We buy for a group of cell builders that equips machine shops. We need a six-axis industrial robot arm, delivered on its stand with gripper and tool lines, to load and unload lathes.

1. Volume: 1,500 a year.
2. Payload 50 kg, gripper included. Reach 2,050 mm from the base's upright axis to the wrist centre. The load's centre may lie 200 mm beyond the tool face and 100 mm off its axis.
3. A quarter turn about the base, fully loaded at full reach, in 1.2 s or less. The arm must turn at least 160° each way from its middle position.
4. It must return to a taught point within ±0.1 mm.
5. Tool face to ISO 9409-1-100-6-M8, so that our other tools fit.
6. The arm's foot must stand 600 mm above the floor, to suit our machine doors. The stand may cover 900 x 900 mm at most. Our truck lifts 1,000 kg, complete.
7. The first job is flanged steel cylinders of 8 kg, about 120 mm across with a 100 mm bore. They stand so close together that nothing passes between them. With its lines fitted, the tool must turn 150° each way about its own axis.
8. Air full of coolant mist and swarf: IP54. Three shifts, with five years to the first overhaul of gears and cables.
9. Our cabinet gives 200 V three-phase, and 90, 24 and 5 V DC; the shop gives air at 6 bar. If power fails, every axis must hold where it is.
10. Wrists get knocked. One must come off in the cell without grease running out.

The maker is a machine builder used to castings, machining and gear cutting. It has no machine for lapped spiral gears, and can't heat-treat light alloys.

## Design

**What 2,050 mm costs at the shoulder**

I start with the pose that hurts most: arm stretched level, 50 kg in the hand. I put the shoulder axis (J2) 150 mm ahead of the upright axis (J1), the elbow axis (J3) 870 mm further, and the forearm's roll axis (J4) 170 mm above that, with 1,016 mm to the wrist centre. Stretched, that reaches 150 + 870 + √(1016² + 170²) = 2,050 mm.

The tool face lies 175 mm beyond the wrist centre, so the load's centre can be √(375² + 100²) = 388 mm from it. The wrist axes J4 and J5 must then hold 50 × 9.81 × 0.388 = 190 N m, and J6 49 N m. At the shoulder the load alone gives 50 × 9.81 × 2.29 = 1,120 N m. With estimated masses of 80 kg for the lower arm, 80 for the elbow, 22 for the forearm and 28 for the wrist, the total is about 2,960 N m. The elbow sees about 1,090 N m.

These sums decide where the wrist motors go. The simple layout puts the J5 and J6 motors at the wrist. Each weighs 5 kg, and moving the two out from the elbow adds 10 × 9.81 × 1.03 = 101 N m at the shoulder. That leaves some 30 N m of the drive's rating, and makes the wrist bulky just where it enters a lathe. I keep all three wrist motors behind the elbow and pay with long shafts and bevel gears.

The same margin settles the materials. The housings from the elbow out are cast in A356. In iron the forearm alone would gain about 12 kg, or some 150 N m at the shoulder, which is more than J2 has in hand. The lower arm stays in ductile iron. It is a hollow beam 166 x 83 mm at its waist with 12 mm walls, and aluminium of that size would bend more than twice as far. Taken as a plain rectangular tube, it sees 37 MPa at J2's peak of 7,800 N m; its bevelled corners raise that somewhat.

**Six drives**

Planetary gearboxes are the cheaper habit, but 3 arcmin of play is 1.8 mm at 2,050 mm. I buy two-stage cycloidal reducers, whose built-in main bearings also carry the links. Each motor is a 200 V servo with an absolute encoder and a spring-closed brake. Taking 80 % efficiency, less the gear meshes, capping at the reducer's rating and rounding down:

- J1: 22 N m × 134 is more than the reducer's 1,960 N m, so that is the rating; peak 4,900.
- J2: 30 × 129 × 0.8 = 3,090 N m, against 2,960 needed.
- J3: 12 × 130 × 0.8 = 1,240, against 1,090.
- J4 and J5: at least 265 each, against 190 plus the tilting parts' own weight.
- J6: 150, against 49. It uses the same 1 kW motor as J4 and J5, so one spare serves three axes.

For the quarter turn I estimate 600 kg m² about J1. 4,900 / 600 gives 8 rad/s², so the arm reaches its 175°/s in under 0.4 s and the move takes about 0.9 s.

J1's motor stands beside the axis and drives a hollow reducer through a 24:92 spur pair, because the cables need the middle. J1's stop is a plate that swings on a pin. It lets the turret use ±180° and meets a lug on the base 5° later. An overrun at full speed folds the plate, which is then renewed.

**Three drives down one forearm**

J4 rolls the whole forearm. J5 and J6 run through it on two concentric tubes, 30 mm and 18 mm across. The inner one turns at up to 2,620 rpm and would whirl at about 3,200 with hinged ends. A solid bar of that size would whirl near 2,700, so it has to be a tube.

At the wrist, bevel pairs turn the corner. The maker can't lap spiral teeth, so they are straight and milled, and shims set each pair. They will be noisier. J5's reducer sits on the right. Its output crosses the wrist in a 50 mm shaft of 42CrMo4 to a steel side cover, which turns the tilting housing; at 610 N m that shaft has 25 MPa of shear. Rolling J4 also turns the J5 and J6 inputs, and tilting J5 turns J6's, so the controller must compensate.

The wrist's pinions and the tubes plug together by splines, with seals at both ends of the forearm. Twelve M8 screws free the wrist, and both grease baths stay shut.

**Cables that turn with the arm**

The harness drops into the stand, turns there, and rises on the J1 axis through a pipe. From the clamp on that pipe's lower end to the cable tunnel on the turret it has 603 mm to twist in: 180° / 0.603 m = 299°/m, for cable rated at 360°/m. Clamped at the base's foot instead, it would have 340 mm and 530°/m. At J2 the leads cross the hub on a slant and mostly bend. Behind the elbow they hang in an open loop to a junction box. The tool's own lines run outside, over the forearm.

**A stand that can't tip or wind up**

J2's peak of 7,800 N m would tip a free-standing robot, whose weight resists with 796 × 9.81 × 0.36 = 2,800 N m. Filling the stand with concrete adds some 370 kg, which breaks the truck's limit and still isn't enough. So an 800 x 800 mm floor plate takes eight M20 anchors.

Four bare 80 mm legs would carry the weight, but J1's peak would wind them by 0.8 mm at the wrist. Four 6 mm webs close them to a box.

**Gripping from inside**

Nothing passes between the cylinders, so outside jaws are out. Two fingers enter the bore and spread, with eight serrated pads. Each jaw pushes 600 N, which gives 424 N on each of four pad lines at 45°; at a friction of 0.4 they hold 680 N along the bore. The part weighs 78 N and pulls about 175 N at J1's full speed.

**Making and putting together**

At 1,500 a year, sand castings with cores suit the housings. They need draft, even walls and machining stock on the seats. The A356 castings are ordered already in T6. Flat covers, webs and most plates are laser-cut, so they need no press tools. Gears are cut from 16MnCr5 bar, case-hardened, and ground in their bores and seats.

The stand is welded, then its top is faced. The waist, elbow and wrist are built on the bench. The waist is bolted down, then come the J1 motor, J2 reducer, lower arm and elbow. The forearm and its shafts follow, and the wrist slides onto the splines. Cables are clamped with J1 and J2 at mid-range. Each of the five grease baths has a nipple and an outlet plug.

**Check against the brief**

- Volume: the processes suit 1,500 a year; not costed.
- Payload and reach: 50 kg at 2,050 mm, met by calculation for five of the six drives. J2 has only 4 % in hand when held level, and that rests on estimated masses, so it isn't shown yet. The parts must be weighed; if they need more than 3,090 N m, the arm must be lightened or J2 given a larger motor and reducer. The tilting load on the reducers' bearings, J4's apart, is still to be confirmed.
- Quarter turn: about 0.9 s by calculation; to be tested. Swing: met, ±180° against ±160°.
- ±0.1 mm: to be tested.
- Tool face: met, with six M8 on a 100 mm circle, a 63 mm centring bore and an 8 mm pin.
- Stand: met, 600 mm high and 800 x 800 mm, where 900 x 900 is allowed. Mass: met, an estimated 796 kg for a truck that lifts 1,000.
- Grip: met by calculation; the friction is to be tested. Tool turn: the lines are laid with slack for half a turn each way; to be tested. The bare J4 and J6 can turn ±360°, so the cell's software must limit them.
- IP54: to be tested.
- Five years: the gears' life must be worked out for the job's loads before release, and they are to be tested; the harness falls short as laid, and worries me most. Its moving bends are as tight as 3 cable diameters, where robot cable usually asks for 7.5 or more, and the leads rub with the forearm folded right back. They must be split into thinner leads and laid in wider bends, and J3's range must end before they rub, so the arm will fold less far. The cable maker must confirm this. The turret's leg under J2 is also close, at an estimated 157 MPa reversed against a limit of 168. If it cracks, the arm falls, so it must be thickened until it sees at most 168 / 2.1 = 80 MPa, the handbook margin for a ductile iron casting that isn't tested for flaws, at the cost of some weight. The model below has neither the thicker leg nor the new harness run with J3's shorter range yet, and both hold up its release.
- Supplies: met, with 200 V for the motors, 90 V for the brakes, 24 V for valves and sensors, 5 V for the encoders and 6 bar for the gripper. Holding without power: every motor has a brake, whose holding torque is to be tested.
- Wrist exchange: both baths stay shut by design; to be tested.

design.py (build123d, millimetres) builds the pieces and their assembly, and ends with product, the parts list, where each made piece names the folder of its shop programs. Its other words: bodies: what moves as one, the first standing still; joins: how the copies of a body hold; joints: a tree, each at 0 in the pose drawn; stops: copies that meet at the end of a range; couples: gears, screws, belts and cables; followers: pushed along until they touch; cables: drawn only; order: each copy with the way it comes from, and how far; show: about six seconds of the product at work; stands: false if it is held, hung or bolted down; mounted: what a wall, door or bench holds; pushed: stays until it is moved on; yearly: how many are made in a year; spec: the ratings, loads, sizes and flows of such a product; drives: what moves each axis; tools: tool points with their payload; tolerances: datums, sizes and fits that matter, by piece. Part 1 of 5:

FILE: design.py
"""Six-axis handling robot, 50 kg at 2050 reach, on its pedestal, with gripper and tool bundle.

Each link is drawn in its own frame: x forward, y to the robot's left, z up, the origin on the link's axis.
An outline is a list of discs (u, v, radius) that a band runs round anticlockwise; a negative radius is a hollow corner.
Across x, (u, v) is (y, z); across y it is (x, z); across z it is (x, y).
"""
from collections import namedtuple
from functools import cache
from math import acos, atan2, cos, degrees, hypot, pi, radians, sin, tan

from build123d import *


# ---------------------------------------------------------------- patterns, outlines and machining features

AXES = {"x": Vector(1, 0, 0), "y": Vector(0, 1, 0), "z": Vector(0, 0, 1)}
PITCH = {4: 0.7, 5: 0.8, 6: 1, 8: 1.25, 10: 1.5, 12: 1.75, 20: 2.5}
TAP_DRILL = {4: 3.3, 5: 4.2, 6: 5, 8: 6.8, 10: 8.5, 12: 10.2, 20: 17.5}
CLEARANCE = {4: 4.5, 5: 5.5, 6: 6.6, 8: 9, 10: 11, 12: 13.5, 20: 24}
HEAD = {4: 7, 5: 8.5, 6: 10, 8: 13, 10: 16, 12: 18, 20: 30}
BUTTON = {4: (7.6, 2.5), 5: (9.5, 3), 6: (10.5, 4)}  # ISO 7380: head and socket
SOCKET = {4: 3, 5: 4, 6: 5, 8: 6, 10: 8, 12: 10, 20: 17}

# A milled recess from top to floor. rim: how far in from its wall there is metal; mouth: the chamfered edge of a fit; island: a spigot left standing; flanks: a slot whose sides fit.
Pocket = namedtuple("Pocket", "axis top floor discs rim mouth island flanks", defaults=(None, None, 0, False))
# A hole from the point at, against the direction out. kind: drill, ream or tap; drilled: how deep the drill goes.
Drilling = namedtuple("Drilling", "at out d depth kind drilled")


def across(axis, at):
    return {"x": Plane.YZ.offset(at), "y": Plane.XZ.offset(-at), "z": Plane.XY.offset(at)}[axis]


def spot(axis, at, centre=(0, 0)):
    return across(axis, at).from_local_coords(tuple(centre))


def facing(axis, at, way=1, centre=(0, 0), turn=0):
    """The place of a round piece whose z runs along the axis, and whose x stands at turn from u toward v."""
    plane = across(axis, at)
    return Plane(spot(axis, at, centre), plane.x_dir * cos(radians(turn)) + plane.y_dir * sin(radians(turn)), AXES[axis] * way).location


def polar(radius, angle, centre=(0, 0)):
    return centre[0] + radius * cos(radians(angle)), centre[1] + radius * sin(radians(angle))


def ring(pcd, count, centre=(0, 0), turn=0):
    return [polar(pcd / 2, turn + (k + 0.5) * 360 / count, centre) for k in range(count)]


def groups(pcd, count, each, step, centre=(0, 0), turn=0):
    return [polar(pcd / 2, turn + (k + 0.5) * 360 / count + (i - (each - 1) / 2) * step, centre) for k in range(count) for i in range(each)]


def grid(us, vs):
    return [(u, v) for u in us for v in vs]


def disc(d, centre=(0, 0)):
    return [(*centre, d / 2)]


def rounded(corners, radius=0):
    """The discs that round a polygon's corners; a corner's third number is a radius of its own."""
    discs = []
    for a, b, c in zip([corners[-1], *corners], corners, [*corners[1:], corners[0]]):
        arrive, leave = atan2(b[1] - a[1], b[0] - a[0]), atan2(c[1] - b[1], c[0] - b[0])
        bend = (leave - arrive + pi) % (2 * pi) - pi
        r = (b[2] if len(b) > 2 else radius) * (1 if bend > 0 else -1)
        discs.append((*polar(r / cos(bend / 2), degrees(arrive + bend / 2) + 90, b), r))
    return discs


def oblong(u0, u1, v0, v1, radius=0):
    return rounded([(u0, v0), (u1, v0), (u1, v1), (u0, v1)], radius)


def swung(discs, angle):
    return [(*polar(hypot(u, v), degrees(atan2(v, u)) + angle), r) for u, v, r in discs]


def inset(discs, by):
    return [(u, v, r - by) for u, v, r in discs]


def band(discs):
    """For each disc, the points where the band meets it, is half way round it, and leaves it."""
    normals = [degrees(atan2(b[1] - a[1], b[0] - a[0]) - acos((a[2] - b[2]) / hypot(b[0] - a[0], b[1] - a[1]))) for a, b in zip(discs, [*discs[1:], discs[0]])]
    arcs = []
    for (u, v, r), first, last in zip(discs, [normals[-1], *normals], normals):
        sweep = (last - first) % 360 - (360 if r < 0 else 0)
        arcs.append([polar(r, first + sweep * part, (u, v)) for part in (0, 0.5, 1)])
    return arcs


def steps(start, *lands, inside=False):
    """The contour (radius, z) of lands (diameter, end) that follow each other from start, with a lead-in on every edge."""
    way, into = (1 if lands[0][1] > start else -1), (LEAD_IN if inside else -LEAD_IN)
    points = []
    for k, (d, end) in enumerate(lands):
        proud = [not 0 <= i < len(lands) or (lands[i][0] - d) / into > 3 for i in (k - 1, k + 1)]
        points += [(d / 2 + into, start), (d / 2, start + way * LEAD_IN)] if proud[0] else [(d / 2, start)]
        points += [(d / 2, end - way * LEAD_IN), (d / 2 + into, end)] if proud[1] else [(d / 2, end)]
        start = end
    return points


def sleeve(start, outside, inside):
    """The half section of a bored round piece."""
    return steps(start, *outside) + steps(start, *inside, inside=True)[::-1]


def seat(axis, top, floor, d, centre=(0, 0), cored=0, mouth=None, island=0):
    return Pocket(axis, top, floor, disc(d, centre), (d - cored) / 2 if cored else None, mouth, island)


def drilling(at, out, d, depth, kind="drill", drilled=None):
    return Drilling(Vector(at), Vector(out).normalized(), d, depth, kind, drilled or depth + (3 * PITCH[d] if kind == "tap" else 1 if kind == "ream" else 0))


def holes(axis, top, bottom, spots, d, kind="drill"):
    return [drilling(spot(axis, top, s), AXES[axis] * (top - bottom), d, abs(top - bottom), kind) for s in spots]


def hole_and_slot(axis, top, bottom, spots, d):
    """Takes two dowels of another piece: a reamed hole on the first, and on the second a slot as wide that points at it."""
    (u0, v0), (u1, v1) = spots
    ends = [(*polar(way * SLOT_PLAY, degrees(atan2(v1 - v0, u1 - u0)), spots[1]), d / 2) for way in (-1, 1)]
    return [*holes(axis, top, bottom, spots[:1], d, "ream"), Pocket(axis, top, bottom, ends, flanks=True)]


def zero_mark(axis, at, radius, angle, centre=(0, 0)):
    """A drilled dot on a round face. It stands opposite its mate across the joint when the axis is at its zero."""
    return drilling(spot(axis, at, polar(radius, angle, centre)), spot(axis, 0, polar(1, angle)), *ZERO_DOT)


def mouth_of(hole, proud=0):
    return Plane(hole.at + hole.out * proud, z_dir=hole.out).location


class Bolts(namedtuple("Bolts", "axis head face spots size length")):
    """A set of screws: their heads bear at head, and their thread begins at face."""

    @property
    def way(self):
        return 1 if self.head > self.face else -1

    def clearances(self):
        return holes(self.axis, self.head, self.face - self.way, self.spots, CLEARANCE[self.size])

    def taps(self):
        return holes(self.axis, self.face, self.head - self.way * (self.length + 2 * PITCH[self.size]), self.spots, self.size, "tap")

    def places(self, frame):
        return [frame * facing(self.axis, self.head, self.way, s) for s in self.spots]


# ---------------------------------------------------------------- sizes

STOCK, DRAFT, LEAD_IN = 3, 1.2, 0.5
PILOT_PLAY, PLAY, TIGHT, SNUG = 0.12, 0.04, 0.02, 0.01  # large spigots, slip fits, keyed seats, bearing seats
SLOT_PLAY, EDGE_BREAK, SPOT_STOCK = 1, 0.3, 2  # of a dowel each way along its slot; on cut edges that a hand meets; cast on where a seat is spot-faced
END_FLOAT, SEAL_LEAD = 0.3, (1.5, 3)  # of a floating bearing; the cone that leads a shaft into a seal's lip
ZERO_DOT = (3, 1.5)  # finds the right motor turn, within which the absolute encoder gives the zero

PEDESTAL_HEIGHT = 600
SHOULDER = (150, 565)
ARM_LENGTH, ELBOW_RISE, FOREARM_LENGTH, WRIST_LENGTH = 870, 170, 1016, 175
ARM_LEAN, FOREARM_DIP, TOOL_DIP = -23, 32, 90
ARM_TOP, J4_CENTRE = (0, ARM_LENGTH), (0, ELBOW_RISE)

# Servo motors: flange face at z = 0, shaft toward +z
Motor = namedtuple("Motor", "square corners pilot spigot pcd screw flange stator brake cap shaft shoulder reach key draw")
MAIN_MOTOR = Motor(174, 230, 114.3, 5, 200, 12, 18, 125, 40, 35, 32, 6, 50, 10, 8)
SHOULDER_MOTOR = MAIN_MOTOR._replace(stator=158, brake=26, cap=27)
ELBOW_MOTOR = Motor(130, 166, 110, 4, 145, 8, 12, 115, 35, 35, 24, 5, 45, 8, 8)
WRIST_MOTOR = Motor(90, 116, 80, 6, 100, 6, 10, 110, 35, 35, 19, 7, 55, 6, 6)
BOARD, BOARD_AT = 1.6, 12
KEY_RISE = {4: 1.5, 6: 1.5, 8: 3, 10: 3}
KEY_SINK, KEY_ROOM = 2.5, 0.3
# The wheels of the wrist's trains are shrunk on at 150 C; by shaft size, the interference. Friction alone carries four times the drives' peaks or more,
# so no reversal reaches the keys; without it their flanks would bear 40 to 70 MPa. The bores are ground under size, since bearings and shims pass over the seats.
# Seats of 30 and under go home on the press, with an anvil behind the shaft.
SHRINK, TUBE_GROUND = {12: 0.02, 18: 0.03, 20: 0.03, 30: 0.04, 55: 0.05, 60: 0.05}, 0.1
CIRCLIPS = {17: (16.2, 1, 1.1, 21), 20: (19, 1.2, 1.3, 23.4), 55: (52, 2, 2.15, 63), 60: (57, 2, 2.15, 68)}  # DIN 471: groove, thickness, groove width, outside
CLIP_END = 7  # of a centre gear beyond its wheel: the groove and the edge that DIN 471 asks
END_WASHERS = {6: (28, 3), 8: (38, 3)}
# Shims (bore: outside) are picked from 0.1 to 1 at assembly: one sets each bevel gear's mounting distance, one takes up its end float
SHIM, SHIMS = 0.5, {12: 18, 17: 20, 20: 26, 40: 48, 60: 65, 61: 67.8}

# Cycloidal reducers: input end at z = 0, output face at z = length. zones: where the spur gears, the rear main bearing, the discs and the front main bearing end.
# bearing: the two that carry the input gear
Reducer = namedtuple("Reducer", "outside pilot spigot flange grip body end output length bore gear bolts out_bolts cord face_ring zones bearing closed")
J1_REDUCER = Reducer(326, 280, 12, 80, 47, 284, 97, 250, 105, 82, 102, (304, 16, 10, 60), (200, 3, 4, 20, 12), 3, 100, (19, 34, 63, 78), "6816", False)
J2_REDUCER = Reducer(326, 280, 22, 38, 25, 284, 89, 245, 97, 50, 48, (304, 16, 10, 40), (206, 3, 5, 15, 12), 3, 60, (17, 31, 57, 71), None, False)
J3_REDUCER = Reducer(232, 190, 18, 58, 30, 194, 77, 165, 85, 40, 38, (212, 16, 8, 45), (135, 3, 4, 22, 10), 3, 50, (15, 27, 51, 63), None, False)
J4_REDUCER = Reducer(206, 170, 50, 18, 13, 176, 82, 164, 90, 62, 80, (191, 16, 6, 30), (150, 12, 1, 0, 8), 2, 126, (14, 29, 58, 73), "6812", False)
J5_REDUCER = Reducer(192, 150, 38, 9, 9, 152, 66, 130, 60, 62, 60, (172, 16, 6, 25), (98, 3, 3, 25, 8), 2, 0, (17, 25, 39, 47), "6812", True)
J6_REDUCER = Reducer(130, 100, 4, 42, 20, 104, 47, 92, 50, 22, 20, (118, 8, 5, 30), (78, 6, 1, 0, 6), 2, 40, (14, 21, 32, 39), "6804", True)
REDUCERS = {"J1": J1_REDUCER, "J2": J2_REDUCER, "J3": J3_REDUCER, "J4": J4_REDUCER, "J5": J5_REDUCER, "J6": J6_REDUCER}
CRANKS, LOBES, THROW, JOURNAL = 3, 39, 1, 0.86
OUTLET_SIDE = 45  # grease goes in by a nipple on the input side, and leaves by a plug in the case beyond the discs

# O-rings (bore, cord) of the five grease baths, squeezed by a fifth in rooms that they fill to three quarters
RING_DEPTH, RING_WIDTH = 0.8, 1.3
O_RINGS = {**{axis: (unit.pilot + 1, unit.cord) for axis, unit in REDUCERS.items()}, **{f"{axis} output": (unit.face_ring, unit.cord) for axis, unit in REDUCERS.items() if unit.face_ring},
           "Pipe": (70, 2), "J1 motor": (114, 3), "Wrist motor": (80, 2), "Neck": (68, 2), "Spacer": (64, 2), "J5 cover": (J5_REDUCER.output, 2)}


def ring_room(name, axis, face, way, centre=(0, 0), cored=0):
    """The counterbore for an O-ring at a spigot's root, in a face that looks that way."""
    bore, cord = O_RINGS[name]
    return seat(axis, face, face - way * RING_DEPTH * cord, bore + 2 * RING_WIDTH * cord, centre, cored)


def case_bolts(unit, axis, face, way, centre=(0, 0)):
    pcd, count, size, length = unit.bolts
    return Bolts(axis, face + way * unit.grip, face, ring(pcd, count, centre), size, length)


def output_bolts(unit, axis, head, face, length, centre=(0, 0), turn=0):
    return Bolts(axis, head, face, groups(*unit.out_bolts[:4], centre, turn), unit.out_bolts[4], length)


def motor_bolts(motor, axis, face, way, centres, length, turn=0):
    return Bolts(axis, face + way * motor.flange, face, [s for c in centres for s in ring(motor.pcd, 4, c, turn)], motor.screw, length)


# Along each axis: the face that takes the reducer's flange, and the reducer's output face
J1_FACE, J2_FACE, J3_FACE, J4_FACE, J5_FACE, J6_FACE = 258, 30, 75, 85, -80, 117
J1_OUT = J1_FACE + J1_REDUCER.spigot - J1_REDUCER.length
J2_OUT = J2_FACE - J2_REDUCER.spigot + J2_REDUCER.length
J3_OUT = J3_FACE - J3_REDUCER.spigot + J3_REDUCER.length
J4_OUT = J4_FACE - J4_REDUCER.spigot + J4_REDUCER.length
J5_OUT = J5_FACE + J5_REDUCER.spigot - J5_REDUCER.length
J6_OUT = J6_FACE - J6_REDUCER.spigot + J6_REDUCER.length


def shrunk_on(shaft, under=0):
    """The bore of a hub for a seat that is so far under the shaft's size."""
    return round(shaft - under - SHRINK[shaft], 2)


# Gears
J4_HUB, TUBE, QUILL, IDLER_HUB, LAY_HUB = 55, 30, 18, 60, 20
Spur = namedtuple("Spur", "module teeth start end bore key", defaults=(0, 0))
Bevel = namedtuple("Bevel", "teeth mate face")
PRESSURE_ANGLE, SPUR_BACKLASH, BEVEL_BACKLASH = 20, 0.05, 0.06  # each gear's half of a mesh's play
BEVEL_MODULE, BEVEL_ADDENDUM, BEVEL_DEDENDUM, BEVEL_FILLET = 2.5, 2, 2.5, 0.75
J1_PINION, J1_WHEEL = Spur(2.5, 24, 28, 52, 32, 10), Spur(2.5, 92, 0, 22, 84, 10)
J4_PINION, J4_WHEEL = Spur(1.5, 27, 44.5, 55.5, 19, 6), Spur(1.5, 73, 0, 10, shrunk_on(J4_HUB, TIGHT), 6)
J5_PINION, J5_WHEEL = Spur(1.5, 41, 32.5, 43.5, 19, 6), Spur(1.5, 59, 0, 10, shrunk_on(TUBE, TUBE_GROUND), 6)
J6_PINION, J6_WHEEL = Spur(1.5, 46, 20.5, 31.5, 19, 6), Spur(1.5, 54, 10, 20, shrunk_on(QUILL, TUBE_GROUND), 6)
IDLER_WHEEL, LAY_WHEEL = Spur(2, 56, 0, 11, shrunk_on(IDLER_HUB, TIGHT), 6), Spur(2, 34, 0, 11, shrunk_on(LAY_HUB), 6)
J5_BEVEL_PINION, J5_BEVEL_WHEEL = Bevel(22, 42, 10), Bevel(42, 22, 10)
J6_BEVEL_PINION, IDLER_BEVEL = Bevel(18, 32, 9), Bevel(32, 18, 9)
MITRE = Bevel(14, 14, 6)
BEARINGS = {"6004": (20, 42, 12), "6008": (40, 68, 15), "6008 2RS": (40, 68, 15), "6803": (17, 26, 5), "6804": (20, 32, 7), "6806": (30, 42, 7), "6812": (60, 78, 10), "6816": (80, 100, 10), "6818": (90, 115, 13),
            "69/22": (22, 39, 9)}
SEALS = {"J1": (70, 90, 8), "J2": (48, 68, 8), "J3": (38, 55, 8), "J4": (30, 62, 7), "J5": (100, 115, 9), "Neck": (48, 62, 8), "Pinion": (17, 26, 6), "Tube": (18, 24, 3)}


def centre_distance(a, b):
    return a.module * (a.teeth + b.teeth) / 2


def tip_circle(gear):
    return gear.module * (gear.teeth + 2)


def seal_land(d, start, end, lead=SEAL_LEAD[1]):
    """The contour of a round that enters a seal at start."""
    return [(d / 2 - SEAL_LEAD[0], start), (d / 2, start + lead), *steps(start, (d, end))[2:]]


def coned_end(d, end, by=SEAL_LEAD[0]):
    """The contour of a round that finds its way into a seal or a spline at end."""
    return [(d / 2, end - SEAL_LEAD[1]), (d / 2 - by, end)]


# Pedestal
PLATE, FACED_PLATE, LEG, LEG_WALL, LEG_CORNER = 25, 23, 80, 6, 12  # the top plate is faced, tapped and reamed after welding
FLOOR_PLATE = oblong(-440, 360, -400, 400, 30)
ANCHORS, ANCHOR_HOLE = [s for s in grid((-395, -40, 315), (-355, 0, 355)) if s != (-40, 0)], 26  # for the site's eight M20 anchors, without which the robot tips
TOP_PLATE = oblong(-330, 250, -314, 314, 15)
BASE_SEAT, PLATE_HOLD_DOWNS = Pocket("z", PLATE, FACED_PLATE, oblong(-345, 265, -279, 279, 12)), grid((-180, 100), (-298, 298))
LEG_XS, LEG_YS = (-280, 200), (-264, 264)
LEGS, LEG_LENGTH = grid(LEG_XS, LEG_YS), PEDESTAL_HEIGHT - PLATE - FACED_PLATE
PEDESTAL_WEB, WEB_OUT, WEB_SLOTS = 6, 16, [oblong(u - 45, u + 45, 340, 500, 25) for u in (-125, 0, 125)]
WEB_DRAINS, HOLD_DOWN = grid((-150, 150), (16,)), 8  # with the floor plate's holes inside the legs, they also hold the plates while their edges are broken
SIDE_WEB, END_WEB = [oblong(-half, half, 0, LEG_LENGTH, 6) for half in ((far - near - LEG) / 2 for near, far in (LEG_XS, LEG_YS))]
LEG_CUTS = holes("x", -LEG / 2, -LEG / 2 + 2 * LEG_WALL, [(0, 40)], 6)  # vent
# The harness drops through the top plate, turns in the pedestal, and rises on the J1 axis through a pipe that is welded under the plate.
# Two split entries clamp and seal it, one on the plate and one on the pipe's end. From the second it is free to twist up to the tunnel
ENTRY_FLANGE, ENTRY_HEIGHT, PIPE_GROMMET = 3, 16, (64, 56, 5)
PEDESTAL_PIPE, PEDESTAL_PIPE_WALL, PEDESTAL_PIPE_LENGTH, HARNESS_BEND = 90, 12, 240, 65
HARNESS_DROP, HARNESS_FOOT = -2 * HARNESS_BEND, -FACED_PLATE - PEDESTAL_PIPE_LENGTH
HARNESS_HOLES = [disc(PIPE_GROMMET[0], (x, 0)) for x in (HARNESS_DROP, 0)]
PEDESTAL_ENTRY, PEDESTAL_ENTRY_FIXING, ENTRY_SPREAD = (disc(88), disc(58)), grid((0,), (-39, 39)), 1.1  # in its insert the leads stand a tenth further apart
FOOT_BOLTS = Bolts("z", -ENTRY_FLANGE, 0, PEDESTAL_ENTRY_FIXING, 4, 8)
DROP_BOLTS = FOOT_BOLTS._replace(head=FACED_PLATE + ENTRY_FLANGE, face=FACED_PLATE, spots=[(HARNESS_DROP + u, v) for u, v in PEDESTAL_ENTRY_FIXING])

# Base
FOOT_TOP, BASE_TOP, BASE_CEILING, BASE_WALL, BASE_BACK, BOSS_TOP, HUMP_TOP, EYE_SEAT = 28, 150, 134, 14, -300, 170, 225, 154
FOOT = oblong(-309, 235, -275, 275, 30)
BASE_HALF = [(215, 158), (158, 158), (158, 235), (-158, 235), (-158, 158), (-230, 158), (-230, 232), (-309, 232)]
BASE_BODY = rounded(BASE_HALF + [(x, -y) for x, y in BASE_HALF[::-1]], 22)
BASE_BOSS = [(0, 140), (186, 140), (186, 151), (172, 156, 8), (166, BOSS_TOP, 4), (0, BOSS_TOP)]
BASE_HUMP, BASE_LUG, LUG_TOP = oblong(-313, -235, -165, 165, 16), oblong(-253, -188, -30, 30, 5), 230
# The lug's flanks are milled to lie flat against the swinging stop, which meets them J1_OVERRUN past the range
J1_OVERRUN, LUG_FLANK, LUG_FOOT, FLANK_STRIP = 5, 43, 172, (-229, -168, 24)
LUG_FLANKS = [Pocket("z", LUG_TOP + STOCK, LUG_FOOT, swung(oblong(*FLANK_STRIP[:2], *sorted((way * LUG_FLANK, way * (LUG_FLANK + FLANK_STRIP[2]))), 8), way * J1_OVERRUN)) for way in (-1, 1)]
BASE_NOSE, NOSE_FACE = disc(28, (0, 124)), 222
BASE_WINDOW = oblong(-125, 125, 45, 200, 15)
EYEBOLTS, EYE_PAD = grid((132, -262), (-208, 208)), 36
BASE_HOLD_DOWNS, BASE_DOWELS, BASE_DOWEL = grid((-100, 100), (-257, 257)), grid((0,), (-257, 257)), (12, 40)
BASE_BOLTS = Bolts("z", FOOT_TOP + 3, 0, grid((-194, 194), (-194, 194)), 20, 55)
J1_OUT_BOLTS = output_bolts(J1_REDUCER, "z", BASE_CEILING + STOCK, J1_OUT, 50)
PIPE, PIPE_BORE, PIPE_FLANGE, PIPE_TOP = 70, 60, (104, 8), 346.4
PIPE_BOLTS = Bolts("z", J1_OUT_BOLTS.head - PIPE_FLANGE[1], J1_OUT_BOLTS.head, ring(88, 4), 6, 20)
PIPE_SECTION = sleeve(0, [PIPE_FLANGE, (PIPE - PLAY, PIPE_TOP - PIPE_BOLTS.head)], [(PIPE_BORE, PIPE_TOP - PIPE_BOLTS.head)])
PIPE_CUTS = holes("z", 0, PIPE_FLANGE[1] + 1, PIPE_BOLTS.spots, CLEARANCE[6])
SHEET, PANEL_SHEET, UNION_HOLE = 3, 4, 16.6
PANEL = oblong(-148, 148, 25, 216, 10)
GASKET, GASKET_GAP = 3, 2.4  # squeezed by a fifth on a milled face; between its screws the panel bows by less than 0.1
PANEL_BOLTS = Bolts("x", BASE_BACK - GASKET_GAP - PANEL_SHEET, BASE_BACK, grid(range(-138, 139, 69), (35, 208)) + grid((-138, 138), (93, 150)), 6, 16)
PANEL_SEAT, BASE_DRAIN = Pocket("x", BASE_BACK - STOCK, BASE_BACK, inset(PANEL, -3), 30), Pocket("z", 0, 1, oblong(185, 250, -12, 12, 11))
POWER_SOCKET, SIGNAL_SOCKET, BATTERY, AIR_INLET = (0, 122), (-54, 122), (78, 140), (78, 68)
UNION_TIP, UNION_PORT = 22, (20, 0, -11.5)
# Sockets of the sizes 24B and 16B. contacts: each kind's diameter and places
Socket = namedtuple("Socket", "cutout fixing contacts")
POWER = Socket((35, 112), grid((-16, 16), (-65, 65)), [(4, grid((-9, 0, 9), (-30, -15, 0))), (2.5, grid((-9, -3, 3, 9), (13, 20, 27))), (1.6, grid((-9, -3, 3, 9), (37, 42, 47)))])
SIGNAL = Socket((35, 82), grid((-16, 16), (-51.5, 51.5)), [(1.6, grid((-9, -3, 3, 9), range(-27, 28, 6)))])
SOCKETS = {POWER_SOCKET: POWER, SIGNAL_SOCKET: SIGNAL}
BATTERY_CUTOUT, BATTERY_FIXING = (77, 77), grid((-45, 45), (-30, 30))
SOCKET_BOLTS = Bolts("x", PANEL_BOLTS.head - 4, PANEL_BOLTS.head, [(y + u, z + v) for (y, z), socket in SOCKETS.items() for u, v in socket.fixing]
                     + [(BATTERY[0] + u, BATTERY[1] + v) for u, v in BATTERY_FIXING], 4, 8)
CELL, CELLS, BATTERY_PROUD = (34.2, 61.5), grid((-18, 18), (-18, 18)), 26  # IEC LR20
BATTERY_LID_BOLTS = Bolts("z", BATTERY_PROUD + 8, BATTERY_PROUD, grid((-31, 31), (0,)), 4, 16)
BASE_CLAMP, HARNESS, FLAT_HARNESS, CLAMP_RISE = (-210, 0), 48, (54, 15), 13  # a clamp or a clamping gland holds the harness on both sides of J1, J2 and J3
# Its lines: diameter, place in the J1 pipe, place in the entry that it leaves by, and lane in the flat clamps
Lead = namedtuple("Lead", "d pipe entry lane", defaults=(None,))
MOTOR_LEADS = {"J1": [Lead(16, (-3, 0), (6, 390)), Lead(6, (4, -12), (10, 373))], "J2": [Lead(16, (13, 3), (28, 390)), Lead(6, (12, -9), (28, 373))]}
WRIST_TRUNK, J3_TRUNK, SIGNAL_TRUNK = Lead(15, (3, 16), (8, -4), 14.5), Lead(14, (-11.5, 12.5), (-7.5, -6), -0.3), Lead(11, (-17, 0.5), (-6, 8), -21)
AIR_HOSE, EARTH_WIRE = Lead(8, (-14, -9), (6, 9.5), -11.5), Lead(4, (-6, -12), None, 24.5)
ARM_LEADS = [WRIST_TRUNK, J3_TRUNK, SIGNAL_TRUNK, AIR_HOSE]
PEDESTAL_LEADS = [lead._replace(entry=(ENTRY_SPREAD * lead.pipe[0], -ENTRY_SPREAD * lead.pipe[1])) for lead in (*MOTOR_LEADS["J1"], *MOTOR_LEADS["J2"], *ARM_LEADS, EARTH_WIRE)]
BASE_EARTH = Bolts("z", BASE_CEILING - 1, BASE_CEILING, [(-140, -75)], 6, 12)
BASE_CUTS = [
    Pocket("z", -STOCK, 0, inset(FOOT, -4), 145), BASE_DRAIN, PANEL_SEAT, *LUG_FLANKS,
    seat("z", BASE_CEILING, J1_OUT_BOLTS.head, 226, cored=PIPE - 10), ring_room("Pipe", "z", J1_OUT_BOLTS.head, -1, cored=PIPE - 10),
    seat("z", BOSS_TOP, J1_OUT, J1_REDUCER.output, cored=PIPE - 10, mouth=BOSS_TOP),
    seat("z", J1_OUT, BASE_CEILING, PIPE, cored=PIPE - 10, mouth=J1_OUT),
    *[seat("z", FOOT_TOP + STOCK, FOOT_TOP, 40, s) for s in BASE_BOLTS.spots],
    *[seat("z", EYE_SEAT + STOCK, EYE_SEAT, EYE_PAD + 2, s) for s in EYEBOLTS],
    *holes("z", FOOT_TOP + STOCK, -STOCK - 1, BASE_HOLD_DOWNS, 8), *hole_and_slot("z", 0, FOOT_TOP + STOCK + 1, BASE_DOWELS, BASE_DOWEL[0]), drilling((-179, 0, 153.5), AXES["z"], *ZERO_DOT),
    *holes("z", EYE_SEAT, BASE_CEILING - 6, EYEBOLTS, 12, "tap"), *holes("z", BASE_CEILING, BASE_CEILING + 15, [BASE_CLAMP], 8, "tap"), *BASE_EARTH.taps(),
    *holes("z", FOOT_TOP, -1, BASE_BOLTS.spots, CLEARANCE[20]), *J1_OUT_BOLTS.clearances(), *PIPE_BOLTS.taps(), *PANEL_BOLTS.taps()]

# Turret
DECK, GEAR_ROOM, GEAR_CEILING, CHEEK, CHEEK_BACK = 350, 250, 327, 348, -22
SKIRT = [(0, J1_FACE - 9), (185, J1_FACE - 9), (185, 276, 5), (174, 281, 8), (156, DECK + 10), (0, DECK + 10)]
J1_MOTOR_SIDE = 225
J1_MOTOR_AT = polar(centre_distance(J1_PINION, J1_WHEEL), J1_MOTOR_SIDE)
MOTOR_SHELF = rounded([(-231, 0, 0), (-228, -120), (-120, -230), (-85, -230), (30, -115), (0, 60), (-95, 115)], 25)
SHELF_FOOT, PINION_ROOM = 322, 74
PINION_CASE = rounded([(-190, 0, 0), (-155, -155, 50), (-20, -160), (0, 0), (-120, 60)], 20)
CHEEK_LEG = rounded([(50, 309), (226, 309), (238, 385, 60), (290, 475), (200, 475), (50, 395)], 12)
TUNNEL_BED = rounded([(-47, DECK - 3), (89, DECK - 3, 14), (89, DECK + 58, 14), (-47, DECK + 58)], 3)  # its core also forms the leg's back, with round corners
# The leg spreads into the deck by a foot under the hood and a buttress under the J2 reducer: by y, their outlines.
# The deck steps down to leave room for the foot's blend, and the buttress's front lies back from the arm's lug
LEG_FOOT = {CHEEK_BACK + 2: oblong(64, 214, 322, 348, 8), -64: oblong(68, 206, 323, 343, 8)}
LEG_BUTTRESS = {J2_FACE - 2: rounded([(64, 322), (220, 322), (220, 347), (184, 383, 20), (64, 383)], 6), 66: rounded([(100, 324), (210, 324), (210, 339), (204, 345, 10), (100, 345)], 6)}
DECK_STEP = oblong(64, 204, DECK - 8, DECK + 50, 8)
STOP_LUG, STOP_LEDGE = oblong(120, 198, J1_FACE - 4, 312, 5), oblong(120, 216, 303, 325, 5)
BUMPER_BOSS = rounded([(120, 304), (260, 304, 2.5), (216, 348), (120, 348)], 5)
J2_BUMPER = drilling((236, 59, 326.3), (1, 0, 1), 10, 18, "tap")
POST_AT, POST, POST_HEIGHT = (-112, 80), 36, 102  # carries the buffer that ends J2's way back
POST_SECTION = [(0, -18), *steps(-18, (12, 0), (POST, POST_HEIGHT)), (0, POST_HEIGHT)]
POST_RELIEF = (9.4, -4, 0)
POST_CUTS = [*holes("z", POST_HEIGHT, POST_HEIGHT - 18, [(0, 0)], 10, "tap"), *holes("x", POST / 2, -POST / 2 - 1, [(0, 60)], 8)]
# J1's stop: the plate swings until one wing meets the ledge, and the land of the other then lies on the lug's flank, 12 to 27 below its top.
# The drive's peak puts 24 kN on that land, which is 120 MPa, and 32 kN on the pin, which is 170 MPa.
# An overrun at speed folds the wing at about 55 kN, which takes up the blow; the plate is then renewed.
STOP_PIVOT, SWING_THICK, SWING_PLAY = drilling((198, 0, 278), AXES["x"], 25, 45, "ream"), 15, 0.75
SWING, WING_TIP, WING_LAND = 69, (55, -68, 3), 17
SWING_HALF = [(55, -87), WING_TIP, polar(WING_LAND, 90 + SWING, WING_TIP), (23, -59, 8), (23, 23, 22)]
SWING_STOP, SWING_CUTS = rounded(SWING_HALF + [(-u, *rest) for u, *rest in SWING_HALF[::-1]], 5), holes("z", SWING_THICK, -1, [(0, 0)], STOP_PIVOT.d, "ream")
PIN_SEAT, PIN_END = STOP_PIVOT.d + 2 * TIGHT, SWING_THICK + 2 * SWING_PLAY
PIN_SECTION = [(0, -STOP_PIVOT.depth), *steps(-STOP_PIVOT.depth, (PIN_SEAT, 0), (STOP_PIVOT.d - 0.1, PIN_END)), (0, PIN_END)]
PIVOT_BOLT = Bolts("z", PIN_END + END_WASHERS[8][1], PIN_END, [(0, 0)], 8, 20)
J1_CASE_BOLTS = case_bolts(J1_REDUCER, "z", J1_FACE, -1)
J2_CASE_BOLTS = case_bolts(J2_REDUCER, "y", J2_FACE, 1, SHOULDER)
J1_MOTOR_BOLTS = motor_bolts(MAIN_MOTOR, "z", DECK, 1, [J1_MOTOR_AT], 30, J1_MOTOR_SIDE)
J2_MOTOR_BOLTS = motor_bolts(SHOULDER_MOTOR, "y", CHEEK_BACK, -1, [SHOULDER], 30)
J1_MOTOR_RING, BLIND_BOSS = ring_room("J1 motor", "z", DECK, 1, J1_MOTOR_AT), 28  # bosses inside keep tapped holes out of the baths
HOOD_BOLTS = Bolts("y", CHEEK_BACK - 12, CHEEK_BACK, [(90, 684), (26, 620), (26, 510), (218, 684)], 8, 25)
TUNNEL_BOLTS = Bolts("z", DECK + 8, DECK, grid((69,), (78, 122)), 8, 20)
TURRET_PORTS = [drilling((*polar(167, 310), 312), (*polar(4, 310), 1), 6, 9, "tap", 50), drilling((SHOULDER[0] - CHEEK / 2, 3, SHOULDER[1]), (-1, 0, 0), 6, 9, "tap", 52)]  # grease
# J1's vent runs down beside the upper bearing, and opens both above it and in the gear room's ceiling.
# The bath is flushed through the reducer's plug, then filled until grease shows at the vent, and run warm before the vent is shut
J1_VENT = drilling((*polar(52, 175), DECK - 4), AXES["z"], 6, 10, "tap", 21)
CHEEK_ROOM, CHEEK_FLOOR, TUNNEL_PAD = 250, -1, Pocket("z", DECK + 7, DECK, oblong(-46, 83, 52, 180, 11))
J1_BEARING_SEAT = GEAR_CEILING + BEARINGS["6816"][2] + 0.4  # the upper bearing of the centre gear floats
TURRET_CUTS = [
    Pocket("z", J1_FACE - 7, J1_FACE, [(0, 0, 190), (190, -85, 14), (190, 112, 14)], 110),
    seat("z", J1_FACE, J1_FACE + J1_REDUCER.spigot + 1, J1_REDUCER.pilot, cored=GEAR_ROOM, mouth=J1_FACE),
    seat("z", GEAR_CEILING, J1_BEARING_SEAT, 100 - SNUG, cored=80, mouth=GEAR_CEILING),
    seat("z", J1_BEARING_SEAT, DECK + 1, SEALS["J1"][1], cored=80, mouth=J1_BEARING_SEAT),
    Pocket("z", DECK + 7, DECK, rounded(ring(256, 4, J1_MOTOR_AT, J1_MOTOR_SIDE), 22)),
    J1_MOTOR_RING, seat("z", J1_MOTOR_RING.floor, DECK - 6, MAIN_MOTOR.pilot, J1_MOTOR_AT, mouth=J1_MOTOR_RING.floor),
    seat("z", DECK - 6, DECK - 14, PINION_ROOM - 2, J1_MOTOR_AT),
    seat("z", DECK + 7, DECK, POST + 4, POST_AT), seat("z", DECK + 7, J1_VENT.at.Z, 22, (J1_VENT.at.X - 5, J1_VENT.at.Y)), TUNNEL_PAD,
    seat("y", J2_FACE + STOCK, J2_FACE, CHEEK + 6, SHOULDER, CHEEK_ROOM),
    seat("y", J2_FACE, J2_FACE - J2_REDUCER.spigot - 1, J2_REDUCER.pilot, SHOULDER, CHEEK_ROOM, J2_FACE),
    seat("y", CHEEK_BACK - STOCK, CHEEK_BACK, CHEEK + 6, SHOULDER, 56),
    seat("y", CHEEK_BACK, CHEEK_BACK + 6, MAIN_MOTOR.pilot, SHOULDER, 56, CHEEK_BACK),
    seat("y", CHEEK_BACK + 6, CHEEK_BACK + 16, SEALS["J2"][1], SHOULDER, 56, CHEEK_BACK + 6),
    *J1_CASE_BOLTS.taps(), *J2_CASE_BOLTS.taps(), *J1_MOTOR_BOLTS.taps(), *J2_MOTOR_BOLTS.taps(), *HOOD_BOLTS.taps(), *TUNNEL_BOLTS.taps(),
    J2_BUMPER, *holes("z", DECK, DECK - 21, [POST_AT], 12, "tap"), STOP_PIVOT, *TURRET_PORTS, J1_VENT]
SKIRT_PINS = [polar(178, a) for a in (60, 120, 300)]  # hold-down holes for machining
TURRET_CUTS += holes("z", 280, J1_FACE - 8, SKIRT_PINS, 6)
J1_WHEEL_AT, J1_COLLAR = 299, 90  # the keyway runs out through the collar
J1_WHEEL_SECTION = sleeve(0, [(235, J1_WHEEL.end), (J1_COLLAR, GEAR_CEILING - J1_WHEEL_AT)], [(J1_WHEEL.bore, GEAR_CEILING - J1_WHEEL_AT)])

# Hood over the J2 motor
HOOD_WALL, HOOD_KNEE, HOOD_END, HOOD_TOP = 5, -195, -241, 668  # to clear the motor
HOOD = rounded([(88, 360), (216, 360), (221, 438), (259, 485), (259, HOOD_TOP, 20), (41, HOOD_TOP, 20), (41, 470), (88, 420)], 12)
HOOD_TIP = rounded([(96, 462), (206, 462), (210, 484), (246, 508), (246, 622, 16), (54, 622, 16), (54, 508), (94, 484)], 9)
HOOD_EYE, HOOD_BOSS_TOP = drilling((170, -100, 678), AXES["z"], 12, 22, "tap"), 682
HOOD_ENTRY, HOOD_SIDE, HOOD_GROMMET = (-108, 392), 89, (32, 25, 7)
# The eyebolt's collar and the heads of the four screws bear on spot faces
HOOD_EYE_SEAT = seat("z", HOOD_BOSS_TOP, HOOD_EYE.at.Z, 32, (HOOD_EYE.at.X, HOOD_EYE.at.Y))
HOOD_SCREW_SEATS = [seat("y", HOOD_BOLTS.head - SPOT_STOCK, HOOD_BOLTS.head, 18, s) for s in HOOD_BOLTS.spots]
# A slot runs from the grommet's hole out to the rim: with the slit grommet taken out, the hood goes on and off over the plugged leads
HOOD_SLOT = oblong(HOOD_SIDE - 12, HOOD_SIDE + 16, HOOD_ENTRY[1] - 12, HOOD_ENTRY[1] + 12, 4)
HOOD_CUTS = [
    Pocket("y", CHEEK_BACK + STOCK, CHEEK_BACK, oblong(8, 265, 354, 702, 26)),
    *HOOD_SCREW_SEATS, *HOOD_BOLTS.clearances(), HOOD_EYE_SEAT, HOOD_EYE,
    *holes("x", 258, 248, [(-110, 522), (-80, 582)], 6, "tap"), *holes("x", HOOD_SIDE, HOOD_SIDE + 9, [HOOD_ENTRY], HOOD_GROMMET[0])]

# Cable tunnel and riser, from the J1 pipe to the J2 axis
TUNNEL = rounded([(-42, DECK), (80, DECK), (80, DECK + 8), (58, DECK + 8), (58, DECK + 60, 6), (-42, DECK + 60, 6)], 2)
TUNNEL_ROOM = rounded([(-20, 355), (36, 355), (53, 372), (53, 388), (36, 405), (-20, 405), (-37, 388), (-37, 372)], 4)
TUNNEL_START, RISER_BACK, RISER_FLOOR, RISER_FACE, RISER_RIM = -38, 227, 233, 262, 14
CABLE_HUB, CABLE_BORE, CABLE_SEAM, HUB_GAP = 122, 98, 209, 2
HUB_SEAL = (100, 112, 8)  # it and the grommet over the J1 pipe close the cable way where it turns
HUB_SEAL_FLOOR = CABLE_SEAM + HUB_SEAL[2] - 0.5
RISER = [(*SHOULDER, 66), (2, 532, 24), (-94, 424, 24), (-72, 358, 24), (54, 358, 24)]
RISER_BOLTS = Bolts("y", RISER_FLOOR, RISER_BACK, grid((-34, 50), (358, 402)), 6, 20)
LID_BOLTS = Bolts("y", RISER_FACE + SHEET, RISER_FACE, [(188, 610), (201, 535), (122, 428), (62, 343), (-82, 344), (-110, 429), (-10, 544)], 6, 12)
# A cap closes the tunnel's end beside the J1 motor, and stays on it. Its window passes the motors' plugs, and the split entry over it comes off by two screws that stand clear of the motor
TUNNEL_CAP, CAP_WINDOW = rounded([(-40, 351), (56, 351), (56, 409), (28, 421), (6, 421), (-40, 409)], 4), oblong(-4, 38, 368, 400, 4)
TUNNEL_CAP_BOLTS = Bolts("y", TUNNEL_START - SHEET, TUNNEL_START, grid((-33, 49), (360, 400)), 4, 12)
TUNNEL_ENTRY = rounded([(-10, 358), (44, 358), (44, 407), (25, 420), (9, 420), (-10, 407)], 4), inset(CAP_WINDOW, -1)  # flange and clamping block
TUNNEL_ENTRY_BOLTS = Bolts("y", TUNNEL_CAP_BOLTS.head - ENTRY_FLANGE, TUNNEL_CAP_BOLTS.head, grid((17,), (363, 414)), 4, 8)
TUNNEL_CUTS = [seat("z", DECK, DECK + 22, PIPE_GROMMET[0]), *TUNNEL_BOLTS.clearances(), *RISER_BOLTS.taps(), *TUNNEL_CAP_BOLTS.taps()]
RISER_CLAMP, RISER_CLAMP_LEAN, RISER_MOUTH = (26, 432), 40, 14  # the clamp aims the J2 loop at the hub, whose mouth is rounded
RISER_CUTS = [
    Pocket("y", RISER_BACK - 2, RISER_BACK, oblong(-50, 86, 326, 418, 11)),
    seat("y", CABLE_SEAM, CABLE_SEAM + HUB_GAP, CABLE_HUB + 6, SHOULDER, CABLE_BORE - 6),
    seat("y", CABLE_SEAM + HUB_GAP, HUB_SEAL_FLOOR, HUB_SEAL[1], SHOULDER, CABLE_BORE - 6, CABLE_SEAM + HUB_GAP),
    Pocket("y", RISER_FACE + STOCK, RISER_FACE, inset(RISER, -3), 22),
    Pocket("y", RISER_FLOOR, RISER_BACK - 1, oblong(-24, 40, 357, 403, 12)),
    *RISER_BOLTS.clearances(), *LID_BOLTS.taps(), *holes("y", RISER_FLOOR, RISER_BACK - 5, [RISER_CLAMP], 6, "tap")]

# Lower arm. Stations: z, inner face, start of the bevel, outer face, half width, half width of the outer face
BEAM = [(20, 104, 140, 215, 155, 72), (130, 104, 158, 215, 122, 70), (240, 116, 172, 216, 100, 64), (350, 128, 180, 219, 90, 56), (460, 136, 185, 222, 85, 52),
        (570, 140, 186, 223, 83, 50), (675, 141, 187, 223, 84, 52), (770, 141, 192, 223, 94, 68), (860, 141, 198, 223, 110, 90)]
ARM_WALL, ARM_SKIRT, ARM_INNER, HUB_FLOOR, HUB_POCKET = 12, 71, 100, 135, 256
LOW_HUB = [(0, ARM_SKIRT - 4), (165, ARM_SKIRT, 3), (165, 166, 26), (0, 176)]
TOP_INNER, TOP_FLOOR, TOP_FACE, TOP_ROOM, LOW_FACE = 138, 166, 226, 194, 218
TOP_HUB = [(0, TOP_INNER - 6), (118, TOP_INNER - 6, 10), (118, TOP_FACE + 6), (0, TOP_FACE + 6)]
TOP_COVER, LOW_COVER = [(*ARM_TOP, 116), (0, 784, 44)], oblong(-60, 60, 136, 270, 12)
LOW_WINDOW, CHANNEL = oblong(-40, 40, 156, 250, 15), 29
# A saddle across the channel keeps the leads up under its roof, so that they cross the hub on a slant and can't settle along the axis
CHANNEL_ROOF, CHANNEL_MOUTH, SADDLE_AT, SADDLE_TOP, SADDLE = 197, 8, 100, 167, 12
ARM_LUG, LUG_WEB, ARM_LUG_HALF = oblong(33, 160, 168, 285, 16), oblong(76, 130, 130, 178, 5), 88
ELBOW_LUG, ELBOW_LUG_SIDES = {109: (158, 157, 158), 158: (159, 178, 180)}, (239, 270, 279)  # by y, the radii at its corners; its flanks meet the buffers of J3
ARM_EXIT, ARM_EXIT_FACE, ARM_EXIT_BORE, ARM_ENTRY = (180, 690), -92, 36, (disc(56), disc(38))
ARM_ENTRY_FIXING = [(0, -23), (0, 23)]
ARM_ENTRY_BOLTS = Bolts("x", ARM_EXIT_FACE - ENTRY_FLANGE, ARM_EXIT_FACE, [(ARM_EXIT[0], ARM_EXIT[1] + v) for _, v in ARM_ENTRY_FIXING], 4, 12)
J2_OUT_BOLTS = output_bolts(J2_REDUCER, "y", HUB_FLOOR - 2, J2_OUT, 50, turn=90)
J3_OUT_BOLTS = output_bolts(J3_REDUCER, "y", TOP_FLOOR - 2, J3_OUT, 40, ARM_TOP)
TOP_COVER_BOLTS = Bolts("y", TOP_FACE + SHEET, TOP_FACE, ring(215, 6, ARM_TOP), 6, 12)
LOW_COVER_BOLTS = Bolts("y", LOW_FACE + SHEET, LOW_FACE, grid((-50, 50), (146, 260)), 6, 12)

HUB_PINS = [polar(139, a) for a in (0, 180, 320)]  # hold-down holes for machining
RIM_PINS, FLOOR_PINS = [polar(108, a, ARM_TOP) for a in (0, 180)], ring(100, 3, ARM_TOP)  # the same, under the upper cover
ARM_EARTH = Bolts("y", HUB_FLOOR + 1, HUB_FLOOR, [(0, -25)], 6, 12)
ARM_CUTS = [
    seat("y", ARM_INNER, J2_OUT, J2_REDUCER.output, mouth=ARM_INNER),
    seat("y", TOP_INNER - 4.5, TOP_INNER, J3_REDUCER.body + 8, ARM_TOP),
    seat("y", TOP_INNER, J3_OUT, J3_REDUCER.output, ARM_TOP, mouth=TOP_INNER),
    Pocket("y", TOP_FACE + 6, TOP_FACE, inset(TOP_COVER, -6), 44),
    Pocket("y", LOW_FACE + 4, LOW_FACE, inset(LOW_COVER, -5), 34), seat("y", CABLE_SEAM + STOCK, CABLE_SEAM, CABLE_HUB + 6, cored=CABLE_BORE - 6),
    *[seat("y", HUB_FLOOR, J2_OUT_BOLTS.head, 22, s) for s in J2_OUT_BOLTS.spots],
    *[seat("y", TOP_FLOOR, J3_OUT_BOLTS.head, 22, s) for s in J3_OUT_BOLTS.spots],
    *J2_OUT_BOLTS.clearances(), *J3_OUT_BOLTS.clearances(), *TOP_COVER_BOLTS.taps(), *LOW_COVER_BOLTS.taps(),
    *holes("y", 169, ARM_INNER - 1, HUB_PINS, 8), *holes("y", TOP_FACE + STOCK + 1, TOP_INNER - 3, RIM_PINS, 8), *holes("y", TOP_FLOOR, TOP_INNER - 6, FLOOR_PINS, 8),
    *holes("x", ARM_EXIT_FACE, -50, [ARM_EXIT], ARM_EXIT_BORE), *ARM_ENTRY_BOLTS.taps(), *ARM_EARTH.taps(),
    zero_mark("y", ARM_SKIRT + 7, LOW_HUB[1][0], 180), zero_mark("y", TOP_INNER + 8, TOP_HUB[1][0], 180, ARM_TOP)]

# Elbow casing
GEARBOX_BACK, GEARBOX_FLANGE, GEARBOX_SIDE, GEARBOX_TOP, GEARBOX_RIM, MOTOR_PLATE = -80, -45, 122, 315, 18, 18
GEARBOX_CORNERS = [(-122, 68), (22, 68), (122, 172), (122, 283), (90, GEARBOX_TOP), (0, GEARBOX_TOP + 2), (-90, GEARBOX_TOP), (-122, 283)]
GEARBOX = rounded(GEARBOX_CORNERS, 22)
GEARBOX_NOSE = [(*polar(12, a, J4_CENTRE), 91) for a in (225, 293, 338, 22.5, 56, 90, 124, 157.5)]
J4_BOSS = [(0, 20), (107, 20), (106, J4_FACE + 2 * STOCK), (0, J4_FACE + 2 * STOCK)]
BOX_FRONT, BOX_END, BOX_START, J3_MOTOR_FACE, J3_FLOOR, J3_FLANGE = 92, -192, 50, 30, 54, 238
MOTOR_BOX = rounded([(-87, -88), (54, -88), (98, -58), (98, 58), (58, 88), (-87, 88)], 14)
MOTOR_ROOM = rounded([(-72, -72), (56, -72), (80, -55), (80, 55), (56, 72), (-72, 72)], 14)
BOX_COVER = rounded([(-80, -85), (52, -85), (92, -57), (92, 57), (52, 85), (-80, 85)], 10)
GUSSET = [(0, 46, 46), (-92, 44, 44), (-108, -10, -30)]  # between gearbox and motor box: y, and how far forward its foot and its top reach
FRONT_PLATE, FRONT_WINDOW = oblong(-190, 42, -54, 54, 5), oblong(-172, 18, -38, 38, 11)
WEB, WEB_BOSS, WEB_BEARING = (-16, -6), (98, 1), -12  # a wall across the gearbox carries the J4 centre gear
WEB_WINDOWS = [disc(24, s) for s in ring(128, 3, J4_CENTRE, -30)]  # for the grease
# J3's stop: the drive's peak gives 28 kN at either buffer, which is 24 MPa on the block, and 105 MPa in the fillet at the horn's root against a yield of 165
HORN_SIDES, HORN_RADII, HORN_ROOT, HORN_TOP = (8, 32), (122, 162), BOX_START + 10, 138
# The horn stands on a rib that runs round the J3 flange into the J4 boss, and whose foot runs out along the flange: corners by radius and angle
HORN_FOOT = rounded([polar(*corner) for corner in ((100, -48), (118, -48), (166, 0), (160, 10), (104, 10))], 5)
HORN_RIB, HORN_RIB_TOP = rounded([polar(*corner) for corner in ((114, -26), (130, -24), (170, 0), (170, 20), (168, 42), (160, 68), (112, 68), (112, 44), (114, 20), (114, -2))], 4), 103
HORN = rounded([polar(HORN_RADII[out], HORN_SIDES[side]) for out, side in ((0, 0), (1, 0), (1, 1), (0, 1))], 4)
J3_BUFFER, BUFFER_BOLT = (40, 30, 30), Bolts("z", 5, 0, [(0, 0)], 8, 20)
BUFFER_AT = HORN_TOP - J3_BUFFER[1] / 2
J3_BUMPERS = [Rot(0, -side, 0) * Pos(sum(HORN_RADII) / 2, HORN_ROOT, 0) * Rot(turn, 0, 0) * Pos(0, way * (BUFFER_AT - HORN_ROOT), 0)
              for side, turn, way in zip(HORN_SIDES, (180 + DRAFT, -DRAFT), (-1, 1))]
WRIST_MOTOR_SIDES = (225, 135, 45)  # J4, J5, J6
WRIST_MOTORS = [polar(centre_distance(J4_PINION, J4_WHEEL), a, J4_CENTRE) for a in WRIST_MOTOR_SIDES]
MOTOR_FACE = GEARBOX_BACK - MOTOR_PLATE
J3_CASE_BOLTS = case_bolts(J3_REDUCER, "y", J3_FACE, 1)
J4_CASE_BOLTS = case_bolts(J4_REDUCER, "x", J4_FACE, 1, J4_CENTRE)
J3_MOTOR_BOLTS = motor_bolts(ELBOW_MOTOR, "y", J3_MOTOR_FACE, -1, [(0, 0)], 25)
WRIST_MOTOR_BOLTS = motor_bolts(WRIST_MOTOR, "x", MOTOR_FACE, -1, WRIST_MOTORS, 20)
MOTOR_PLATE_BOLTS = Bolts("x", MOTOR_FACE, GEARBOX_BACK, [(-112, 96), (16, 80), (66, 127), (112, 182), (112, 272), (70, 305), (-70, 305), (-112, 272), (-112, 182)], 8, 35)
MOTOR_PLATE_PINS = [(-113, 140), (113, 228)]
FRONT_PLATE_BOLTS = Bolts("x", BOX_FRONT + PANEL_SHEET, BOX_FRONT, grid((-178, -74, 30), (-46, 46)), 6, 12)
BOX_COVER_BOLTS = Bolts("y", BOX_END - SHEET, BOX_END, [(86, -25), (86, 25), *grid((-50, 40), (-78, 78))], 5, 12)
TOOL_SOCKET, BLANK_CAP, AIR_OUTLETS = (-142, 0), (-42, 16), [(-2, -18), (-80, 0)]
TOOL_PLUG = Socket((34, 48), grid((-15, 15), (-31, 31)), [(2.5, grid((-8, 0, 8), range(-14, 15, 7)))])
OPTION_HOLES = holes("z", PANEL_SHEET, 1.8, [*ring(42, 4, BLANK_CAP), (-93, 20), (-93, -20)], 3)  # started for the sockets of options, and left blind
TOOL_SOCKET_BOLTS = Bolts("x", FRONT_PLATE_BOLTS.head + 4, FRONT_PLATE_BOLTS.head, [(TOOL_SOCKET[0] + u, v) for u, v in TOOL_PLUG.fixing], 4, 8)
VALVE_PLATE, VALVE_PLATE_THICK, VALVE_AT = rounded([(-74, 200), (170, 200), (170, 378), (20, 378), (-74, 285)], 10), 6, (100, 292)
VALVE_PLATE_BOLTS = Bolts("y", -GEARBOX_SIDE - VALVE_PLATE_THICK, -GEARBOX_SIDE, grid((-58,), (212, 252)), 8, 16)
VALVES, VALVE_FIXING = (130, 140, 62), grid((-50, 50), (-77, 77))
VALVE_BOLTS = Bolts("y", VALVE_PLATE_BOLTS.head - 4, VALVE_PLATE_BOLTS.head, [(VALVE_AT[0] + u, VALVE_AT[1] + v) for u, v in VALVE_FIXING], 4, 10)
BUNDLE_START, BUNDLE_GROMMET = (68, 332), (54, 46, VALVE_PLATE_THICK)  # the bundle leaves the back of the valve terminal
JUNCTION, JUNCTION_AT, JUNCTION_FIXING, JUNCTION_ENTRY = (84, 70, 45), (-138, 0), grid((-30, 30), (-42, 42)), (0, 12)
JUNCTION_BOLTS = Bolts("x", GEARBOX_BACK - 4, GEARBOX_BACK, [(JUNCTION_AT[0] + u, v) for u, v in JUNCTION_FIXING], 4, 12)
USER_FACE, USER_PAD_HALF, USER_HOLES = -6, 52, grid((-38, 38), (304,))  # a pad on the gearbox takes a user's equipment
USER_PAD = oblong(GEARBOX_FLANGE - 5, USER_FACE, 286, GEARBOX_TOP - 1, 3)
ELBOW_PORT = drilling((-22, 40, -87.4), (0, -1, -8), 6, 9, "tap", 42)  # grease; it leans away from the J3 flange, to leave room for a coupler of 15
J3_THROUGH = [hole._replace(drilled=27) for hole in J3_CASE_BOLTS.taps() if max(abs(hole.at.X), -hole.at.Z) > 100]
J3_MOTOR_TAPS = [hole._replace(drilled=J3_FLOOR + 1 - J3_MOTOR_FACE) for hole in J3_MOTOR_BOLTS.taps()]
ELBOW_CUTS = [
    seat("y", 118, J3_FACE + STOCK, J3_FLANGE + 2, cored=J3_REDUCER.outside - 30),
    seat("y", J3_FACE + STOCK, J3_FACE, J3_FLANGE + 2, cored=180),
    seat("y", J3_FACE, J3_FACE - J3_REDUCER.spigot - 1, J3_REDUCER.pilot, cored=178, mouth=J3_FACE),
    Pocket("y", BOX_END - STOCK, BOX_END, MOTOR_BOX, 24),
    Pocket("y", J3_MOTOR_FACE - STOCK, J3_MOTOR_FACE, oblong(-69, 69, -69, 69, 26)),
    seat("y", J3_MOTOR_FACE, J3_MOTOR_FACE + 5, ELBOW_MOTOR.pilot, cored=44),
    seat("y", 45, J3_MOTOR_FACE + 4, SEALS["J3"][1], cored=44, mouth=45),
    Pocket("x", GEARBOX_BACK - 11, GEARBOX_BACK, inset(GEARBOX, -3), 30),
    Pocket("x", GEARBOX_BACK - 7, GEARBOX_BACK, oblong(-200, -88, -56, 56, 11)),
    seat("x", GEARBOX_BACK, GEARBOX_BACK + 10, 58, JUNCTION_AT),
    seat("x", BOX_FRONT + 6, J4_FACE, 216, J4_CENTRE, 150),
    seat("x", J4_FACE, J4_FACE - J4_REDUCER.spigot - 1, J4_REDUCER.pilot, J4_CENTRE, 150, J4_FACE),
    seat("x", WEB_BOSS[1], WEB_BOSS[1] - STOCK, WEB_BOSS[0] + 4, J4_CENTRE, 66), seat("x", WEB_BOSS[1] - STOCK, WEB_BEARING - END_FLOAT, 78, J4_CENTRE, 66, WEB_BOSS[1] - STOCK),
    Pocket("x", BOX_FRONT + 6, BOX_FRONT, oblong(-200, 47, -76, 76, 11)),
    Pocket("x", BOX_FRONT, BOX_FRONT - 14, FRONT_WINDOW),
    *J3_THROUGH, *[hole for hole in J3_CASE_BOLTS.taps() if max(abs(hole.at.X), -hole.at.Z) < 100],
    *J4_CASE_BOLTS.taps(), *J3_MOTOR_TAPS, *MOTOR_PLATE_BOLTS.taps(), *FRONT_PLATE_BOLTS.taps(), *BOX_COVER_BOLTS.taps(),
    *VALVE_PLATE_BOLTS.taps(), *JUNCTION_BOLTS.taps(), *holes("x", GEARBOX_BACK, GEARBOX_BACK + 10, MOTOR_PLATE_PINS, 6, "ream"), ELBOW_PORT,
    *holes("x", USER_FACE, USER_FACE - 12, USER_HOLES, 8, "tap"),
    *[BUFFER_BOLT.taps()[0]._replace(at=at.position, out=at.z_axis.direction) for at in J3_BUMPERS]]
GEARBOX_PORT = drilling((MOTOR_FACE, 0, 288), (-1, 0, 0), 6, 9, "tap", 20)
WRIST_MOTOR_RINGS, TAIL_BEARING = [ring_room("Wrist motor", "x", MOTOR_FACE, -1, c) for c in WRIST_MOTORS], GEARBOX_BACK - BEARINGS["6806"][2]
MOTOR_PLATE_CUTS = [
    *WRIST_MOTOR_RINGS, *[seat("x", room.floor, GEARBOX_BACK + 0.5, WRIST_MOTOR.pilot, c, mouth=room.floor) for c, room in zip(WRIST_MOTORS, WRIST_MOTOR_RINGS)],
    seat("x", GEARBOX_BACK, TAIL_BEARING, 42, J4_CENTRE, mouth=GEARBOX_BACK), seat("x", TAIL_BEARING, TAIL_BEARING - 3, 38, J4_CENTRE),
    *MOTOR_PLATE_BOLTS.clearances(), *WRIST_MOTOR_BOLTS.taps(), *hole_and_slot("x", GEARBOX_BACK, GEARBOX_BACK - 11, MOTOR_PLATE_PINS, 6), GEARBOX_PORT]

# The three wheels and shafts on the J4 axis: where each begins along the forearm
# Each wheel runs between two bearings: motor plate, J6 wheel, J5 wheel and J4 wheel carry one another in that order, and the last is on the centre gear.
J6_WHEEL_AT, J5_WHEEL_AT, J4_WHEEL_AT, J4_SEAT = TAIL_BEARING, -65, -53, (-29, -17)
BELL_BEARING = J4_WHEEL_AT + 1
J6_WHEEL_SECTION = sleeve(0, [(30 + SNUG, 7), (34, J6_WHEEL.start), (tip_circle(J6_WHEEL), J6_WHEEL.end), (34, J5_WHEEL_AT - J6_WHEEL_AT), (30 + SNUG, 29)], [(J6_WHEEL.bore, 29)])
J5_WHEEL_SECTION = sleeve(0, [(tip_circle(J5_WHEEL), J5_WHEEL.end), (65, BELL_BEARING - J5_WHEEL_AT), (60 + SNUG, 23), (46, 28)], [(42, 7), (38, 8), (J5_WHEEL.bore, 28)])
J4_WHEEL_SECTION = sleeve(0, [(tip_circle(J4_WHEEL), J4_WHEEL.end), (88, 30), (66, J4_SEAT[1] - J4_WHEEL_AT)],
                          [(78, 11 + END_FLOAT), (72, J4_SEAT[0] - J4_WHEEL_AT), (J4_WHEEL.bore, J4_SEAT[1] - J4_WHEEL_AT)])
